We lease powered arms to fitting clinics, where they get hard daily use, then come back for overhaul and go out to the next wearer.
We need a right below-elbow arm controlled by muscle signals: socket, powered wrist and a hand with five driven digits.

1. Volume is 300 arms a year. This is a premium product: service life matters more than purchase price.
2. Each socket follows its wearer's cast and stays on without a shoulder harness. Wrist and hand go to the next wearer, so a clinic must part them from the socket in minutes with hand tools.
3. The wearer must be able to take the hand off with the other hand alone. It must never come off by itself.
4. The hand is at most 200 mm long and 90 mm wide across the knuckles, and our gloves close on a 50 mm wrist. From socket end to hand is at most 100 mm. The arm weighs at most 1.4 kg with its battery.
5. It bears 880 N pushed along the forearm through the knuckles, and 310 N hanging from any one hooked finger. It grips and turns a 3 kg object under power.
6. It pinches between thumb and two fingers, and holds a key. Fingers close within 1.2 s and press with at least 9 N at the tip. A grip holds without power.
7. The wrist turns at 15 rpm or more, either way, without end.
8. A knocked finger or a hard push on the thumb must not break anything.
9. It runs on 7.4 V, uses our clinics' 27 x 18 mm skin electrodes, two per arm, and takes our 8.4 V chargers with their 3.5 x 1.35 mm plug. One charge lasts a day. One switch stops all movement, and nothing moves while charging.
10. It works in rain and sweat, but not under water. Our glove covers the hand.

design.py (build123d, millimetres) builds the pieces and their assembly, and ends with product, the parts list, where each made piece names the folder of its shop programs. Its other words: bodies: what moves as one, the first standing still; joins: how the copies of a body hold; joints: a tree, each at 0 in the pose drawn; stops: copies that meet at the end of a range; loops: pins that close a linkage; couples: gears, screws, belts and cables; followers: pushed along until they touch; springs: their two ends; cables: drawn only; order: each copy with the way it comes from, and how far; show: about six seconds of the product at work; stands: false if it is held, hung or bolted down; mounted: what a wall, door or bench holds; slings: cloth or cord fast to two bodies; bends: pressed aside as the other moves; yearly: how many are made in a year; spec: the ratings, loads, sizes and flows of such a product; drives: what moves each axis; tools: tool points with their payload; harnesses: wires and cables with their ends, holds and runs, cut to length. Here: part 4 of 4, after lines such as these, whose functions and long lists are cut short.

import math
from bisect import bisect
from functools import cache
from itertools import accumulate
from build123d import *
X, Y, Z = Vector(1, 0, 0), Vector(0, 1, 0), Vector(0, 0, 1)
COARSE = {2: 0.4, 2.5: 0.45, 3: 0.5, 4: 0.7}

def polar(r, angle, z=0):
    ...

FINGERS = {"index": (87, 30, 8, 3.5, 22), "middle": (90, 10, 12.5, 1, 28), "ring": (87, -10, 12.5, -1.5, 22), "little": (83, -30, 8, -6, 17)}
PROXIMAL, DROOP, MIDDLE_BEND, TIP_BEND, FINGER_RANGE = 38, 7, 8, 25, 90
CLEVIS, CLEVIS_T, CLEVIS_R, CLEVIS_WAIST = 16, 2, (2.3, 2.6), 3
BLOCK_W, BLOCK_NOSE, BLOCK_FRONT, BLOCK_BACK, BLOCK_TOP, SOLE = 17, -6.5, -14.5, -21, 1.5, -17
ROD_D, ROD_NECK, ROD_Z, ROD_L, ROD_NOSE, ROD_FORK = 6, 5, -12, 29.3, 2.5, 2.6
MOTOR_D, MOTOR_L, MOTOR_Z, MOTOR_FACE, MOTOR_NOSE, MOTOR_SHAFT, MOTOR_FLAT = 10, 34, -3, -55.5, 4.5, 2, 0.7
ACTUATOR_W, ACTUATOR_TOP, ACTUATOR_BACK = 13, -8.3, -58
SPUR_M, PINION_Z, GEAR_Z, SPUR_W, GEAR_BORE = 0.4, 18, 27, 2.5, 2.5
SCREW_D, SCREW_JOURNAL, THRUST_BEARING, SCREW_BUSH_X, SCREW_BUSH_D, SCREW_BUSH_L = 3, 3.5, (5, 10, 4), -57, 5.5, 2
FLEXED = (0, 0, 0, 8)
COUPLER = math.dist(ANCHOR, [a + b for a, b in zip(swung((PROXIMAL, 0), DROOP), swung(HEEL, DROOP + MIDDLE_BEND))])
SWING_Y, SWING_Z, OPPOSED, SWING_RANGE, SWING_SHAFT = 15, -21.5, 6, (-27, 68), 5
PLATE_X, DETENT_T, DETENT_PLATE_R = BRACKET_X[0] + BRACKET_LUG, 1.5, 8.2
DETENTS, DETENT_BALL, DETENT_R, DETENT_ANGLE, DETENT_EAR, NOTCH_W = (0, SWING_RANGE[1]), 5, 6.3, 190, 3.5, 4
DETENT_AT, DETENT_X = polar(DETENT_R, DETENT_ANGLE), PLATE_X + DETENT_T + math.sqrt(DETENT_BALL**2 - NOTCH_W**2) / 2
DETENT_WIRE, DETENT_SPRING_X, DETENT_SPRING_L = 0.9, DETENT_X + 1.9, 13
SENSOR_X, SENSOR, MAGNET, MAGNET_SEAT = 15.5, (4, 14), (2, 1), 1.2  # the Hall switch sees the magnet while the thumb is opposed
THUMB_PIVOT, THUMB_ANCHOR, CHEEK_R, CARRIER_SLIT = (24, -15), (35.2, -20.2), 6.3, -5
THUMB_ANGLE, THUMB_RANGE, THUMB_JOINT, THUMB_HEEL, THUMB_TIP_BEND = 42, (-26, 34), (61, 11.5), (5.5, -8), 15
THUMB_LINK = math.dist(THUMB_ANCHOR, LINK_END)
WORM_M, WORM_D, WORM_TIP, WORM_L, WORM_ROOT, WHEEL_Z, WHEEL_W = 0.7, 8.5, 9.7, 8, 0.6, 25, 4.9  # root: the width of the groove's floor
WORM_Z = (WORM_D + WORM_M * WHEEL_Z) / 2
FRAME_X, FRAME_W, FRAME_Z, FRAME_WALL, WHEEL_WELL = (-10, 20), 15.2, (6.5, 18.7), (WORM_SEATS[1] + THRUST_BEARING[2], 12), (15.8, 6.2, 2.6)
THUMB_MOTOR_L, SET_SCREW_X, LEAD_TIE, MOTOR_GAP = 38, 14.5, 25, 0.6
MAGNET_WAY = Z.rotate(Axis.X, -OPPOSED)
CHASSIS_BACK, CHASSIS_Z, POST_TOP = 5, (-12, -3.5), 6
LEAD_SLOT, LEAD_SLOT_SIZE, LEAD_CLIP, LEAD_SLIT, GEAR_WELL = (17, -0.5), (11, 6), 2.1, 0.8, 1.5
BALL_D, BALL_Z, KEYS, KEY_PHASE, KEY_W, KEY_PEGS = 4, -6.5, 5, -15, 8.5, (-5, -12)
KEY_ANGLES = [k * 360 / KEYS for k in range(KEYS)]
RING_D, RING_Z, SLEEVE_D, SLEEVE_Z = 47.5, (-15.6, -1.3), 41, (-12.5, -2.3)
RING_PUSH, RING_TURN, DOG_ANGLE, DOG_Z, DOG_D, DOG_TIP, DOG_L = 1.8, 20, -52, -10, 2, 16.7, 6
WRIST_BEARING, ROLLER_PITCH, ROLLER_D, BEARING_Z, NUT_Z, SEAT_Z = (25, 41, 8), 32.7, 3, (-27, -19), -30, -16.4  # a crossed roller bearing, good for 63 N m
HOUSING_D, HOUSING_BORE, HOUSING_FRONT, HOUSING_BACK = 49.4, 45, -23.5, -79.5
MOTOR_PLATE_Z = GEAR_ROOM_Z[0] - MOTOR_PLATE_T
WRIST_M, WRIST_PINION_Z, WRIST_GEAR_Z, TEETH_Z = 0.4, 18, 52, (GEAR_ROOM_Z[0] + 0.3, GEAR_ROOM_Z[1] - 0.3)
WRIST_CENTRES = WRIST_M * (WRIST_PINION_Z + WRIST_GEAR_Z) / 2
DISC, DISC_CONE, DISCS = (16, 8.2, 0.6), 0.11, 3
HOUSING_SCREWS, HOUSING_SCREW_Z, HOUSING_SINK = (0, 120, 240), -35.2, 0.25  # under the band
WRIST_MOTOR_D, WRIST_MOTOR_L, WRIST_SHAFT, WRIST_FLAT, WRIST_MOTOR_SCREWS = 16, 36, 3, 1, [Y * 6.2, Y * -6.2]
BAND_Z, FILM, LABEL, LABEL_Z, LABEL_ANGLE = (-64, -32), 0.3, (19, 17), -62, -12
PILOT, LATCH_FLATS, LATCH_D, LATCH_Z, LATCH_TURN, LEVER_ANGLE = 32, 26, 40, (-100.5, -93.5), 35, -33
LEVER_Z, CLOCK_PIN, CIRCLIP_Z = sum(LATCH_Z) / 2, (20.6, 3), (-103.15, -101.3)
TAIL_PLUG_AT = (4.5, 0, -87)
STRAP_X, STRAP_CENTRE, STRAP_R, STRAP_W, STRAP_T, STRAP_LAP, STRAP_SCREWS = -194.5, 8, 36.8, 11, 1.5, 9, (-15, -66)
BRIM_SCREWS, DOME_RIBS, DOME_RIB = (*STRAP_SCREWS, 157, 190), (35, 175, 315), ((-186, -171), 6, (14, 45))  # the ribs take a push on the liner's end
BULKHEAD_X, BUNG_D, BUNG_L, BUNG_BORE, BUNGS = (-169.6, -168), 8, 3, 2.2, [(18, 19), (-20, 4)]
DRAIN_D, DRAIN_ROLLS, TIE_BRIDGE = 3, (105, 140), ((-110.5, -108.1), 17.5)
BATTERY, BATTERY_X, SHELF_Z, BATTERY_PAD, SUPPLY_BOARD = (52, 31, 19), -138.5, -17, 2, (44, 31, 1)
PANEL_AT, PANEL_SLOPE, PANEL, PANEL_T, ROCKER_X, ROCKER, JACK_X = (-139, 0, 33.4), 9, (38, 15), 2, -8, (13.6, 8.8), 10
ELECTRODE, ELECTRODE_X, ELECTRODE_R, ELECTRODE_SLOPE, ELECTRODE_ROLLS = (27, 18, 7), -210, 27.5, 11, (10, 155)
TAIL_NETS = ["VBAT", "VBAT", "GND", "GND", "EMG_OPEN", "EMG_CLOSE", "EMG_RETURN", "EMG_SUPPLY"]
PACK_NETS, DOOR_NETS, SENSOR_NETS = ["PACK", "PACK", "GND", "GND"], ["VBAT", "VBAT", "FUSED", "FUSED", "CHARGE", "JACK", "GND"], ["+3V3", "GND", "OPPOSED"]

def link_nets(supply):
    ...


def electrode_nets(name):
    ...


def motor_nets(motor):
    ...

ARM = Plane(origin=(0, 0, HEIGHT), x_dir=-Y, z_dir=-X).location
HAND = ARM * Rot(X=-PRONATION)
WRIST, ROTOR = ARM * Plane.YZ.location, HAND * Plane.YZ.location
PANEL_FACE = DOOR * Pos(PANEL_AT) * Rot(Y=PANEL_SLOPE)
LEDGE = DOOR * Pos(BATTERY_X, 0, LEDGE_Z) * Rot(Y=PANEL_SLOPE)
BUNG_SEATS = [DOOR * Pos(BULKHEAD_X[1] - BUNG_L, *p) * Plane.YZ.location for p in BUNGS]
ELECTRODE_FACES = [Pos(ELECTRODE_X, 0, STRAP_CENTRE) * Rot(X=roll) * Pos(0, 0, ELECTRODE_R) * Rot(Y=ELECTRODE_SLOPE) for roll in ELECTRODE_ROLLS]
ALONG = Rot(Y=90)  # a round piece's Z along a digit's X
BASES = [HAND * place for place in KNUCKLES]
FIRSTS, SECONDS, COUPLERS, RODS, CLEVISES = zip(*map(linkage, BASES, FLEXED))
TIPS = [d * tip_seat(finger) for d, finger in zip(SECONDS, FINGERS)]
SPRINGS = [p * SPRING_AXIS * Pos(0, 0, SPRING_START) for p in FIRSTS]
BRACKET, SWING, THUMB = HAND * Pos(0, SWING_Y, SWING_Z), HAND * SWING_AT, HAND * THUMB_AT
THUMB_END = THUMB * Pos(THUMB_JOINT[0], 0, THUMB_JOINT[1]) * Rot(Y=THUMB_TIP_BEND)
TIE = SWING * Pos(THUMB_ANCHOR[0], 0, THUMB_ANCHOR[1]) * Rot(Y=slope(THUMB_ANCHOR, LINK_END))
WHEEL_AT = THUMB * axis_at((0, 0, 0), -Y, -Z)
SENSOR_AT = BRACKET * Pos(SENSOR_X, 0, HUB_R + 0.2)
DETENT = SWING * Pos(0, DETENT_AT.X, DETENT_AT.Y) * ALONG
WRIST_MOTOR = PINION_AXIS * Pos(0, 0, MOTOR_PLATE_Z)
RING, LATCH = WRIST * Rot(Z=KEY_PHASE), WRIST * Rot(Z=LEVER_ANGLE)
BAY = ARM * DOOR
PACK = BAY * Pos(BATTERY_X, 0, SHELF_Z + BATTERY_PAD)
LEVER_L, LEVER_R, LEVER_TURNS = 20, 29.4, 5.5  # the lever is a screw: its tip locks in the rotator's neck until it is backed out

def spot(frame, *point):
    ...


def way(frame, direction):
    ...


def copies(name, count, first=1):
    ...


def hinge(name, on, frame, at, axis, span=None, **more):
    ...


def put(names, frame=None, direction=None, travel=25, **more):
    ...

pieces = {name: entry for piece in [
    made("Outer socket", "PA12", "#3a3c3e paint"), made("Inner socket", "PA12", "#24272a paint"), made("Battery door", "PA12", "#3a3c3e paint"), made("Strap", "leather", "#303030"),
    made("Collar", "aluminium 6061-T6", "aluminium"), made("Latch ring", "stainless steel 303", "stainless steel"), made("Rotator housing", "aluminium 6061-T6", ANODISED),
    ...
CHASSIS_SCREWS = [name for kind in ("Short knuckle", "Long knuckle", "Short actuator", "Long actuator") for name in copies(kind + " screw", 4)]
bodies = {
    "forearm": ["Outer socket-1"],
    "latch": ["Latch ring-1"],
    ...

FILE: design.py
# All screws, nuts and plugs inside the hand and rotator are set with medium threadlocker; the latch lever has a nylon patch.
joins = [
    *[[a, b, "glue"] for a, b in [("Collar-1", "Outer socket-1"), ("Battery pad-1", "Outer socket-1"), ("Band-1", "Rotator housing-1"), ("Label-1", "Band-1"), ("Coaxial socket-1", "Wrist plate-1"),
                                  ("Switch pad-1", "Back cover-1"), ("Thumb pad-1", "Thumb tip-1"), ("Gaiter frame-1", "Chassis-1"), ("Clutch lining-1", "Wrist gear-1"), ("Plate lining-1", "Wrist gear-1"),
                                  ("Wrist motor shaft-1", "Wrist pinion-1"), ("Thumb motor shaft-1", "Worm-1"), ("Lead grommet-1", "Chassis-1"), ("Thumb sensor-1", "Thumb bracket-1"),
                                  ("Thumb magnet-1", "Thumb carrier-1"), *[(c, "Clutch cone-1") for c in copies("Cone pin", 3)], ("Battery-1", "Battery pad-1"), ("Battery pad-2", "Battery-1"), ("Supply board-1", "Battery pad-2"),
                                  ("Door gasket-1", "Outer socket-1"), *zip(copies("Brim cap", 4), copies("Brim screw", 4)),
                                  *[(c, "Inner socket-1") for c in copies("Electrode", 2)], *[(c, "Coupling ring-1") for c in copies("Grip key", KEYS)]]],
    *[[a, b, "press"] for a, b in [("Clock pin-1", "Collar-1"), ("Door insert-1", "Outer socket-1"), ("Ball sleeve-1", "Coupling ring-1"),
                                   ("Pinion bush-1", "Motor plate-1"), ("Pinion bush-2", "Bearing carrier-1"), ("Plate dowel-1", "Bearing carrier-1"), ("Knuckle pin-5", "Thumb frame-1"), ("Worm bush-1", "Thumb frame-1"),
                                   ("Thumb tip pin-1", "Thumb tip-1"), ("Thumb link pin-1", "Thumb tip-1"), *[(c, "Thumb shell-1") for c in copies("Pivot bush", 2, 9)]]],
    *[[c, seat, "press"] for name, seat in [("Dog pin", "Spindle-1"), ("Electrode seal", "Inner socket-1"), ("Lead bung", "Outer socket-1")] for c in copies(name, 2)],
    *[[c, "Thumb carrier-1", "press"] for c in ("Carrier pin-1", *copies("Cone pin", 3))],
    ["Power switch-1", "Battery door-1", "snap"], ["Circlip-1", "Collar-1", "snap"], ["Gaiter-1", "Gaiter frame-1", "snap"], ["Gaiter-1", "Thumb shell-1", "snap"],
]
joints = [
    hinge("latch", "forearm", WRIST, Z * LEVER_Z, Z, (0, LATCH_TURN), holds_by=["Latch wave washer-1", "Latch ring-1"], after={"latch screw": 360 * LEVER_TURNS}),
    hinge("latch screw", "latch", LATCH, Vector(LATCH_D / 2, 0, LEVER_Z), X, (0, 360 * LEVER_TURNS), type="screw", pitch=COARSE[4]),
    hinge("wrist", "forearm", WRIST, Z * HOUSING_FRONT, Z, moves="hand"),
    hinge("wrist rotor", "forearm", WRIST_MOTOR, Vector(), Z),
    hinge("coupling ring", "hand", WRIST, Z * BALL_Z, Z, type="turn-slide", range={"slide": [-RING_PUSH, 0], "turn": [0, RING_TURN]}, after={"coupling ring.slide": -RING_PUSH},
          holds_by=["Ring stop screw-1", "Spindle-1"]),
    hinge("thumb swing", "hand", SWING, X * THUMB_PIVOT[0], X, SWING_RANGE, holds_by=["Detent ball-1", "Detent plate-1"]),
    hinge("detent", "thumb swing", DETENT, Z * DETENT_X, Z, (0, PLATE_X + DETENT_T + DETENT_BALL / 2 - DETENT_X), type="slide"),
    hinge("thumb", "thumb swing", THUMB, Vector(), Y, THUMB_RANGE),
    hinge("worm", "thumb", THUMB, Z * WORM_Z, X),
    hinge("thumb tip", "thumb", THUMB_END, Vector(), Y),
    hinge("thumb link", "thumb swing", TIE, Vector(), Y),
]
loops = [{"between": ["thumb link", "thumb tip"], "at": spot(TIE, X * THUMB_LINK), "axis": way(TIE, Y)}]
couples = [{"follows": "wrist rotor", "drive": "wrist", "ratio": -WRIST_GEAR_Z / WRIST_PINION_Z, "between": ["Wrist pinion-1", "Wrist gear-1"]},
           {"follows": "worm", "drive": "thumb", "ratio": WHEEL_Z, "between": ["Worm-1", "Worm wheel-1"]}]
# The lead screws and the worm lock themselves, and the wrist's gearmotor has a no-back brake. Peaks are at the bridges' 1 A limit.
drives = [{"joint": "wrist", "by": ["Wrist motor-1", "Wrist motor shaft-1"], "rated": 1.5, "peak": 2.0, "speed": 108, "brake": True},
          {"joint": "thumb", "by": ["Thumb motor-1", "Thumb motor shaft-1"], "rated": 0.5, "peak": 1.3, "speed": 100}]
springs = [{"copy": "Ring spring-1", "from": ["hand", spot(WRIST, Z * SEAT_Z)], "to": ["coupling ring", spot(WRIST, Z * SLEEVE_Z[0])]},
           {"copy": "Detent spring-1", "from": ["detent", spot(DETENT, Z * DETENT_SPRING_X)], "to": ["thumb swing", spot(DETENT, Z * (DETENT_SPRING_X + DETENT_SPRING_L))]}]
followers = [{"joint": "detent", "between": ["Detent ball-1", "Detent plate-1"], "toward": -1}]
stops = [{"joint": joint, "at": at, "between": pair} for joint, ends, pair in (
    ("thumb swing", SWING_RANGE, ["Thumb carrier-1", "Thumb bracket-1"]), ("thumb", THUMB_RANGE, ["Thumb frame-1", "Thumb carrier-1"]), ("latch", (0, LATCH_TURN), ["Latch lever screw-1", "Collar-1"]),
    ("coupling ring.turn", (0, RING_TURN), ["Ring stop screw-1", "Spindle-1"]), ("coupling ring.slide", (-RING_PUSH, 0), ["Ring stop screw-1", "Spindle-1"])) for at in ends]
finger_steps = []

for k, (name, second) in enumerate(zip(FINGERS, ("Index distal-1", "Long distal-1", "Medium distal-1", "Short distal-1"))):
    f, n, bushes = BASES[k], f"-{k + 1}", copies("Pivot bush", 2, 2 * k + 1) + copies("Middle bush", 2, 2 * k + 1)
    for link, members in {"hand": ["Knuckle", "Knuckle pin", "Anchor pin", "Actuator body", "Finger motor", "Screw bush", "Thrust bearing housing washer"], name: ["Proximal", "Return ball", "Return spring"],
                          name + " tip": ["Tip lug", "Fingertip", "Middle pin", "Heel pin"], name + " coupler": ["Coupler"], name + " rod": ["Drive rod", "Rod pin"], name + " clevis": ["Clevis link", "Drive pin"],
                          name + " screw": ["Lead screw", "Finger gear", "Screw nut", "End play shim", "Thrust bearing shaft washer"], name + " rotor": ["Finger motor shaft", "Finger pinion"]}.items():
        bodies.setdefault(link, []).extend(member + n for member in members)
    bodies[name] += bushes
    bodies[name + " tip"].insert(0, second)
    joins += [[a + n, b + n, "press"] for a, b in [("Knuckle pin", "Knuckle"), ("Anchor pin", "Knuckle"), ("Middle pin", "Tip lug"), ("Heel pin", "Tip lug"), ("Rod pin", "Drive rod"),
                                                    ("Drive pin", "Clevis link"), ("Lead screw", "Finger gear")]]
    joins += [[a + n, b + n, "glue"] for a, b in [("Finger motor shaft", "Finger pinion"), ("Screw bush", "Actuator body")]]
    joins += [["Tip lug" + n, second, "glue"], ["Fingertip" + n, second, "glue"], *[[c, "Proximal" + n, "press"] for c in bushes]]
    joints += [hinge(name, "hand", f, Vector(), Y, (-DROOP - FLEXED[k], FINGER_RANGE - DROOP - FLEXED[k])), hinge(name + " tip", name, SECONDS[k], Vector(), Y), hinge(name + " coupler", "hand", COUPLERS[k], Vector(), Y),
               hinge(name + " rod", "hand", f, Vector(BLOCK_BACK - 5, 0, ROD_Z), X, type="slide"), hinge(name + " clevis", name + " rod", CLEVISES[k], Vector(), Y),
               hinge(name + " screw", "hand", f, Vector(ACTUATOR_BACK, 0, ROD_Z), X), hinge(name + " rotor", "hand", f, Vector(MOTOR_FACE, 0, MOTOR_Z), X)]
    loops += [{"between": [name + " coupler", name + " tip"], "at": spot(COUPLERS[k], X * COUPLER), "axis": way(f, Y)}, {"between": [name + " clevis", name], "at": spot(CLEVISES[k], X * CLEVIS), "axis": way(f, Y)}]
    couples += [{"follows": name + " screw", "drive": name + " rod", "ratio": -360 / COARSE[SCREW_D], "between": ["Lead screw" + n, "Drive rod" + n]},
                {"follows": name + " rotor", "drive": name + " screw", "ratio": -GEAR_Z / PINION_Z, "between": ["Finger pinion" + n, "Finger gear" + n]}]
    drives.append({"joint": name, "by": ["Finger motor" + n, "Finger motor shaft" + n], "rated": 0.35, "peak": 1.0, "speed": 92})
    stops.append({"joint": name, "at": -DROOP - FLEXED[k], "between": ["Drive rod" + n, "Knuckle" + n]})
    finger_steps += [
        {"group": name + " actuator", "steps": [
            put("Actuator body" + n), put("Screw bush" + n, f, X, 40), put(["Finger motor" + n, "Finger motor shaft" + n], f, X, 45), put(copies("Finger motor screw", 2, 2 * k + 1), f, -X),
            put("Lead screw" + n, f, X, 50), put(["Thrust bearing shaft washer" + n, "Thrust bearing housing washer" + n], f, -X), put("End play shim" + n, f, -X), put("Finger gear" + n, f, -X),
            put("Screw nut" + n, f, -X), put("Finger pinion" + n, f, -X), put("Drive rod" + n, f, X)]},
        {"group": name + " first segment", "steps": [
            put("Proximal" + n), put(bushes[::2], f, Y), put(bushes[1::2], f, -Y), put("Return spring" + n, SPRINGS[k], -Z, 35), put("Return ball" + n, SPRINGS[k], -Z)]},
        {"group": name + " second segment", "steps": [put(second), put("Tip lug" + n, SECONDS[k], -X), put("Fingertip" + n, TIPS[k], X)]},
        {"group": name + " finger", "steps": [
            put("Knuckle" + n), put("Coupler" + n, COUPLERS[k], X), put("Anchor pin" + n, f, Y), put(f"@{name} first segment", COUPLERS[k], X, 50), put("Knuckle pin" + n, f, Y),
            put(f"@{name} second segment", SECONDS[k], X), put("Middle pin" + n, f, Y), put("Heel pin" + n, f, Y),
            put(f"@{name} actuator", f, -X), put("Clevis link" + n, f, -Z), put("Rod pin" + n, f, Y), put("Drive pin" + n, f, Y)]}]

order = [
    *finger_steps,
    {"group": "coned wheel", "steps": [put("Clutch cone-1"), put("Worm wheel-1", WHEEL_AT, Z), put("Clutch cone-2", WHEEL_AT, Z)]},
    {"group": "thumb root", "steps": [
        put("Thumb carrier-1"), put("Thumb magnet-1", SWING, MAGNET_WAY), put("@coned wheel", SWING, -Z), put(copies("Cone pin", 3), WHEEL_AT, -Z),
        *[put(c, WHEEL_AT, Z) for c in (*copies("Thumb disc spring", 2), "Cone screw-1")]]},
    {"group": "whole thumb", "steps": [
        put("Thumb frame-1"), put("Worm bush-1", THUMB, X), put(["Worm bearing shaft washer-1", "Worm bearing housing washer-1"], THUMB, -X), put("Worm-1", THUMB, -X), put("Worm plug-1", THUMB, -X),
        put(["Thumb motor-1", "Thumb motor shaft-1"], THUMB, X), put("Thumb motor set screw-1", THUMB, -Y), put("@thumb root", THUMB, -Z), put("Knuckle pin-5", THUMB, Y),
        put("Thumb shell-1", THUMB, X, 60), put(copies("Shell screw", 4)[::2], THUMB, Y), put(copies("Shell screw", 4)[1::2], THUMB, -Y),
        put("Pivot bush-10", THUMB, -Y), put("Thumb link-1", TIE, X, 70), put("Thumb tip-1", THUMB, X), put("Thumb tip pin-1", THUMB, Y), put("Pivot bush-9", THUMB, Y),
        put("Carrier pin-1", SWING, Y), put("Thumb link pin-1", THUMB, Y), put("Thumb pad-1", THUMB_END, -Z),
        *[put(c, SWING, -X) for c in ("Detent spring-1", "Detent ball-1", "Detent plate-1")]]},
    {"group": "whole hand", "steps": [
        put("Chassis-1"), *[put(f"@{name} finger", HAND, Z, 45) for name in ("index", "little", "middle", "ring")], put(CHASSIS_SCREWS, HAND, -Z),
        put("Thumb bracket-1", HAND, -Z), put(copies("Bracket screw", 2), HAND, -Z), put("Gaiter frame-1", HAND, -Z), put("@whole thumb", HAND, -Z, 30), put("Swing bolt-1", HAND, X, 35),
        put(["Lead grommet-1", "Thumb sensor-1"], HAND, Z, 35), put("Wrist plate-1", HAND, -X), put("Wrist stub-1", HAND, -X), put(copies("Wrist plate screw", 4), HAND, -X), put("Coaxial socket-1", HAND, -X),
        put(copies("Hand standoff", 3), HAND, Z), put("Hand board-1", HAND, Z), put(copies("Board screw", 3), HAND, Z),
        put("Back cover-1", HAND, Z, 35), put(copies("Back cover screw", 2), HAND, Z), put("Switch pad-1", HAND, Z),
        put("Palm cover-1", path=[way(HAND, move) for move in (-Z * 16, X * 36, (40, 0, -16))]), put("Gaiter-1", THUMB, X, 130), put(copies("Palm cover screw", 3), HAND, -Z, 22),
        put("Cuff-1", HAND, -X, 40), put("Base ring-1", HAND, -X)]},
    {"group": "motor unit", "steps": [
        put("Motor plate-1"), put("Pinion bush-1", WRIST, Z), put("Coaxial plug-1", WRIST, -Z, 50), put(["Wrist motor-1", "Wrist motor shaft-1"], WRIST, -Z), put(copies("Wrist motor screw", 2), WRIST, Z),
        put("Wrist pinion-1", WRIST, Z), put(copies("Wrist standoff", 2), WRIST, -Z)]},
    {"group": "twist ring", "steps": [put("Coupling ring-1"), put("Ball sleeve-1", RING, -Z), *[put(c, RING, polar(1, a), 10) for c, a in zip(copies("Grip key", KEYS), KEY_ANGLES)]]},
    {"group": "wrist bearing", "steps": [put("Bearing cap-1"), put(["Wrist bearing inner ring-1", "Wrist bearing outer ring-1"], WRIST, -Z)]},
    {"group": "gear case", "steps": [put("Bearing carrier-1"), put(["Pinion bush-2", "Plate dowel-1"], WRIST, -Z)]},
    {"group": "lined gear", "steps": [put("Wrist gear-1"), put("Clutch lining-1", WRIST, Z), put("Plate lining-1", WRIST, -Z)]},
    {"group": "wrist output", "steps": [put("Spindle-1"), put(copies("Dog pin", 2), WRIST, Z)]},
    {"group": "rotator", "steps": [
        put("@wrist output"), put("@whole hand", WRIST, Z), *[put(c, RING, polar(1, a), 10) for c, a in zip(copies("Latch ball", KEYS), KEY_ANGLES)], put("@twist ring", WRIST, -Z, 40), put("Ring stop screw-1", RING, polar(1, DOG_ANGLE), 10),
        *[put(c, WRIST, -Z, 30) for c in ("Ring spring-1", "Spring seat-1", "@wrist bearing", "Bearing nut-1", "@gear case", "@lined gear", "Clutch plate-1", *copies("Disc spring", DISCS), "Clutch nut-1")],
        put("@motor unit", WRIST, -Z, 45), put(copies("Motor plate screw", 4), WRIST, -Z, 45), put("Wrist board-1", WRIST, -Z, 30), put(copies("Board screw", 2, 4), WRIST, -Z)]},
    {"group": "liner", "steps": [put("Inner socket-1"), *[put(c, ARM * face, Z) for name in ("Electrode seal", "Electrode") for c, face in zip(copies(name, 2), ELECTRODE_FACES)]]},
    {"group": "socket latch", "steps": [
        put("Collar-1"), put("Clock pin-1", WRIST, Z), put("Rotator housing-1", WRIST, Z, 30), put("Latch ring-1", WRIST, -Z, turn={"at": spot(WRIST), "axis": way(WRIST, Z), "angle": LATCH_TURN}),
        put("Latch wave washer-1", WRIST, -Z), put("Circlip-1", WRIST, -Z)]},
    {"group": "door", "steps": [put("Battery door-1"), put(["Power switch-1", "Charge socket-1"], ARM * PANEL_FACE, Z), put("Charge socket nut-1", ARM * PANEL_FACE, -Z)]},
    put("Outer socket-1"), put("Door insert-1", BAY, Z), put("@socket latch", WRIST, Z), put("Latch lever screw-1", LATCH, X), put("@liner", ARM, -X, 140), put("Strap-1", WRIST, polar(1, sum(STRAP_SCREWS) / 2)),
    *[put(c, WRIST, polar(side, a), 15) for name, side in (("Brim nut", 1), ("Brim screw", -1), ("Brim cap", -1)) for c, a in zip(copies(name, 4), BRIM_SCREWS)],
    *[put(c, path=[way(BAY, move) for move in (X * 15, Y * -y, Z * 45)]) for c, (y, _) in zip(copies("Lead bung", 2), BUNGS)],
    put("@rotator", WRIST, Z, 60), *[put(c, WRIST, polar(1, a), 10) for c, a in zip(copies("Housing screw", 3), HOUSING_SCREWS)], put("Band-1", in_place="wound"), put("Label-1", WRIST, polar(1, LABEL_ANGLE)),
    *[put(c, BAY, Z, 60) for c in ("Battery pad-1", "Battery-1", "Battery pad-2", "Supply board-1")], *[put(c, ARM * LEDGE, Z, 30) for c in ("Door gasket-1", "@door")], put(copies("Door screw", 2), BAY, Z),
]

# Supply: the 7.4 V pack, through the supply board's 3 A slow fuse and the rocker switch (run, or off and charge), on doubled wires.
# All six drives at their rating take 2.8 A. Each bridge limits its motor to 1 A, and the controllers allow a sum of 4 A for one second.
# In a pinch, known from the thumb sensor and the encoders, index and middle are limited to 0.85 A each, so that the thumb does not slip.
# The rocker switch is the stop: it cuts all six drives. Wrist and hand board each make 3.3 V, 0.1 A, for controller, encoders and sensor.
# Wrist motor and encoder: wrist board U3, lead to J3. Electrodes: supply board J4 and J5, fed and read by the wrist board through the tail to J1.
# The wrist board measures the pack: at 6.8 V its beeper warns, and at 6.4 V the hand only opens.
# Hand: supply and serial link from wrist board J2 over the coaxial slip ring to hand board J6. Thumb sensor: hand board J7.
# Wrist board Q1 switches the hand's supply on only once it has found the hand seated, and off within 2 ms of losing the link: the bare post is dead.
# The bands are supply, ground, DOWN and UP from root to tip. Both ends of both data lines bear 8.4 V either way, and static discharge.
# Index and middle motors: hand board U4, leads to J1 and J2; ring and little: U5, J3 and J4; thumb: U6, J5. Each lead carries its encoder.

def end(on, by, frame, at, out, row=None, **more):
    return {"on": on, "by": by, "at": spot(frame, Vector(at)), "out": way(frame, Vector(out).normalized()), **({"row": way(frame, row)} if row else {}), **more}


def loose(frame, at, along, **more):
    return {"at": spot(frame, Vector(at)), "along": way(frame, Vector(along).normalized()), **more}


def motor_lead(name, motor, board, ref, run, gauge=32, amps=0.4, **more):
    colours = ("red", "black", "orange", "brown", "yellow", "blue")
    return {"name": f"{name.title()} motor lead", "after": board, "ends": {"motor": motor, "board": {"board": board, "ref": ref, "keyed": "by numbered sleeves"}}, "runs": [["motor", *run, "board"]],
            "wires": [[net, f"motor.{pin}", f"board.{pin}", f"AWG{gauge} {colour} silicone", amps if pin < 3 else 0.01] for pin, (net, colour) in enumerate(zip(motor_nets(name.upper()), colours), 1)], **more}


def loom(amps):
    """Two wires for each pole of a supply, then the signals."""
    return [*[(f"AWG26 {colour} silicone", amps / 2) for colour in ("red", "red", "black", "black")], *[(f"AWG28 {colour} silicone", 0.01) for colour in ("white", "grey", "brown", "orange")]]


def slip_ring_lead(name, supply, ring, board, ref, run, after, **more):
    return {"name": name, "after": after, "ends": {"ring": ring, "board": {"board": board, "ref": ref, **more}}, "runs": [["ring", *run, "board"]],
            "wires": [[net, f"ring.{pin}", f"board.{pin}", *wire] for pin, (net, wire) in enumerate(zip(link_nets(supply), loom(2.1)), 1)]}


def tail(name, board, out, run, after, mate=None, **more):
    plug = end("Rotator housing-1", "DF11 2x4", WRIST, TAIL_PLUG_AT, out, Y, **(mate or {}))
    return {"name": name, "after": after, "ends": {"board": board, "plug": plug}, "runs": [["board", *run, "plug"]],
            "wires": [[net, f"board.{pin}", f"plug.{pin}", *wire] for pin, (net, wire) in enumerate(zip(TAIL_NETS, loom(3)), 1)], **more}


SWITCH_AT, JACK_AT = ARM * PANEL_FACE * Pos(ROCKER_X, 0, 0), ARM * PANEL_FACE * Pos(JACK_X, 0, 0)
THUMB_SLACK = [(34, -7, -22), (26, -9, -17), (16, -9, -14), (14, -9.5, -9), (19, -11.5, -4), (21, -13, 2)]  # the lead lies in an S inside the gaiter
harnesses = [
    *[motor_lead(name, end(f"Finger motor-{k}", "lead", f, (BLOCK_BACK - 2.5, 0, MOTOR_Z + MOTOR_D / 2), out), "Hand board-1", f"J{k}", [length])
      for k, (name, f, out, length) in enumerate(zip(FINGERS, BASES, [(0, -1, 1), (-1, 0, 0.8), (-1, 0, 0.8), (0.6, 0.6, 1)], (22, 13, 11, 20)), 1)],
    motor_lead("thumb", end("Thumb motor-1", "lead", THUMB, (FRAME_WALL[1] + THUMB_MOTOR_L - 3, 2.5, WORM_Z - 4.4), (-1, 0.1, -0.7)), "Hand board-1", "J5",
               [23, "tie", 71, spot(THUMB, 19, 4.2, 2), *[spot(SWING, *p) for p in THUMB_SLACK], "clip", 19],
               holds={"tie": loose(THUMB, (LEAD_TIE, 3, WORM_Z - 5.5), -X, tie="Thumb motor-1"),
                      "clip": loose(HAND, (*LEAD_SLOT, sum(CHASSIS_Z) / 2), Z, by="Lead grommet-1", after="Lead grommet-1")}, after="Thumb motor set screw-1"),
    {"name": "Thumb sensor lead", "after": "Hand board-1", "ends": {"sensor": end("Thumb sensor-1", "lead", SENSOR_AT, Z * SENSOR[1], Z), "board": {"board": "Hand board-1", "ref": "J7"}},
     "runs": [["sensor", 23, spot(HAND, 14, 21, 6), "board"]],
     "wires": [[net, f"sensor.{pin}", f"board.{pin}", f"AWG32 {colour} silicone", 0.001] for pin, (net, colour) in enumerate(zip(SENSOR_NETS, ("orange", "brown", "white")), 1)]},
    slip_ring_lead("Hand supply lead", "VHAND>VBAT", end("Coaxial socket-1", "lead", HAND, X * CHASSIS_BACK, X, Y), "Hand board-1", "J6", [56, spot(HAND, 12, -3, -1), spot(HAND, 13, -14, -1), spot(HAND, 12, -21, 5), spot(HAND, 13, -13, 8), spot(HAND, 13.5, -4, 3)], "Coaxial socket-1"),
    slip_ring_lead("Coaxial plug lead", "VHAND", end("Coaxial plug-1", "lead", WRIST, Z * (MOTOR_PLATE_Z - 1), -Z, Y), "Wrist board-1", "J2", [39, spot(WRIST, -1.5, 0, -56), spot(WRIST, 4, 0, -66)], "Wrist board-1", fitted_in_place=True),
    motor_lead("wrist", end("Wrist motor-1", "lead", WRIST, polar(WRIST_MOTOR_D / 2, 50, MOTOR_PLATE_Z - WRIST_MOTOR_L + 4) - X * WRIST_CENTRES, polar(1, 50)), "Wrist board-1", "J3", [28], gauge=30, amps=0.72),
    # The two tails meet in a plug pair in the bayonet's bore. Their slack lets the wrist come 70 off the socket, with the pair in the gap.
    tail("Wrist tail", {"board": "Wrist board-1", "ref": "J1"}, Z, [52, spot(WRIST, 15, 8, -72), spot(WRIST, 6, 13, -68), spot(WRIST, 1, 5, -69)], "Wrist board-1"),
    tail("Socket tail", {"board": "Supply board-1", "ref": "J3", "after": "Supply board-1"}, -Z,
         [24, "tie", 72, *[spot(BAY, -108.5, y, z) for y, z in ((9, -12), (-4, -14), (-14, -4), (-10, 6))]], "Door insert-1", {"mates": "Wrist tail.plug"},
         holds={"tie": loose(BAY, (sum(TIE_BRIDGE[0]) / 2, TIE_BRIDGE[1] - 1.9, 0), -Z, tie="Outer socket-1")}),
    {"name": "Pack lead", "after": "Supply board-1", "ends": {"pack": end("Battery-1", "lead", PACK, (8, -BATTERY[1] / 2, 13), (0, -1, 1), X), "board": {"board": "Supply board-1", "ref": "J1"}},
     "runs": [["pack", 40, spot(PACK, 6, -19, 30), "board"]], "wires": [[net, f"pack.{pin}", f"board.{pin}", *wire] for pin, (net, wire) in enumerate(zip(PACK_NETS, loom(3)), 1)]},
    {"name": "Door loom", "after": "Supply board-1",
     "ends": {"board": {"board": "Supply board-1", "ref": "J2"},
              "switch": end("Power switch-1", "solder", SWITCH_AT, -13 * Z, -Z, X, pitch=4.5), "jack": end("Charge socket-1", "solder", JACK_AT, -14 * Z, Y, X, pitch=3)},
     "holds": {"fork": loose(BAY, (-127, 14, 17), -Y)},
     "runs": [["board", 60, spot(BAY, -146, 20, 20), spot(BAY, -138, 21, 6), spot(BAY, -127, 21, 10), "fork"], ["fork", 39, "switch"], ["fork", 15, "jack"]],
     "wires": [[net, f"board.{pin}", to, f"AWG26 {colour} silicone", amps] for pin, (net, (to, colour, amps)) in enumerate(zip(DOOR_NETS, [
         *[("switch.1", "red", 1.5)] * 2, *[("switch.2", "yellow", 1.5)] * 2, ("switch.3", "orange", 0.6), ("jack.1", "white", 0.6), ("jack.2", "black", 0.6)]), 1)]},
    *[{"name": f"{name.title()} electrode lead", "after": "Supply board-1",
       "ends": {"electrode": end(f"Electrode-{k}", "lead", ARM * face, (ELECTRODE[0] / 2, y, 2), X, Y), "board": {"board": "Supply board-1", "ref": f"J{k + 3}", "keyed": "by the signal wire's colour"}},
       "holds": {"bung": loose(ARM * seat, Z * BUNG_L / 2, -Z, by=f"Lead bung-{k}")}, "runs": [{"via": ["board", lengths[0], "bung", lengths[1], spot(BAY, *via), "electrode"], "cover": "twisted"}],
       "wires": [[net, f"board.{pin}", f"electrode.{pin}", f"AWG28 {colour} silicone", 0.001] for pin, (net, colour) in enumerate(zip(electrode_nets(name), ("orange", "brown", shade)), 1)]}
      for k, (face, seat, (name, y, shade, lengths, via)) in enumerate(zip(ELECTRODE_FACES, BUNG_SEATS, (("open", -6, "white", (27, 36), (-178, 15, 28)), ("close", 6, "grey", (36, 28), (-180, -21, 0)))), 1)],
]

# The yellow elastic cord: knotted round the hand's base, then along the back to the little finger.
cord = {"d": 2, "finish": "yellow rubber"}
CORD_WAY = [*[("hand", HAND * Pos(p)) for p in ((6, -10, 25.5), (25, -11, 26.5), (50, -12, 24.8), (78, -19, 23))], *[("little", FIRSTS[3] * Pos(p)) for p in ((14, 2, 12), (30, 0, 8.2))]]
cables = [{**cord, "through": [["hand", spot(ROTOR, polar(26.6, a, 3.5 if -45 < a < 265 else 0.5)), way(ROTOR, polar(1, a + 90))] for a in range(-60, 301, 30)]},
          {**cord, "through": [[link, spot(place), way(place, X)] for link, place in CORD_WAY]},
          *[{**cord, "through": [[link, spot(place * ALONG, polar(1.6, a, a / 200)), way(place * ALONG, polar(1, a + 90, 0.2))] for a in range(-360, 361, 90)]} for link, place in CORD_WAY[1::3]]]

product = {
    "name": "Myoelectric prosthetic arm with a five-digit hand",
    "yearly": 300,
    "pieces": pieces, "bodies": bodies, "joins": joins, "joints": joints, "loops": loops, "couples": couples, "drives": drives, "springs": springs, "followers": followers, "stops": stops,
    "order": order, "harnesses": harnesses, "cables": cables,
    "slings": [["Gaiter-1", "hand", "thumb"]], "bends": [["Gaiter-1", c] for c in ("Thumb carrier-1", "Carrier pin-1", "Worm wheel-1", "Thumb link-1")],
    "tools": [{"on": "Chassis-1", "at": spot(HAND, 72, 0, -32), "payload_kg": 3}],
    "show": [
        {"move": {"index": 40, "middle": 38.7, "ring": 75, "little": 67, "thumb": 23}, "seconds": 1},  # tripod grip
        {"move": {"wrist": 130}, "seconds": 1.3},
        {"move": {**dict.fromkeys(FINGERS, 0), "thumb": -15}, "seconds": 0.9},
        {"move": {"thumb swing": DETENTS[1], "wrist": 20}, "seconds": 1.1},
        {"move": {"index": 52, "middle": 62, "ring": 70, "little": 66, "thumb": 31.5}, "seconds": 0.9},  # key grip
        {"move": {**dict.fromkeys(FINGERS, 0), "thumb": 0}, "seconds": 0.8},
        {"move": {"thumb swing": DETENTS[0], "wrist": 0}, "seconds": 0.6}],
    "stands": False, "mounted": ["Inner socket-1"],
    "spec": {"grams": 1100,  # an estimate: hand 440, wrist with its couplings 320, socket with battery 340
             "volts": 7.4,
             "loads": [{"on": "Chassis-1", "newtons": 880, "way": way(HAND, -X)},
                       {"on": "Proximal-2", "newtons": 310, "way": way(FIRSTS[1], X)}, {"joint": "middle", "newton_metres": 11.5}]},  # 32 kg hooked on one finger, 37 from its knuckle
}
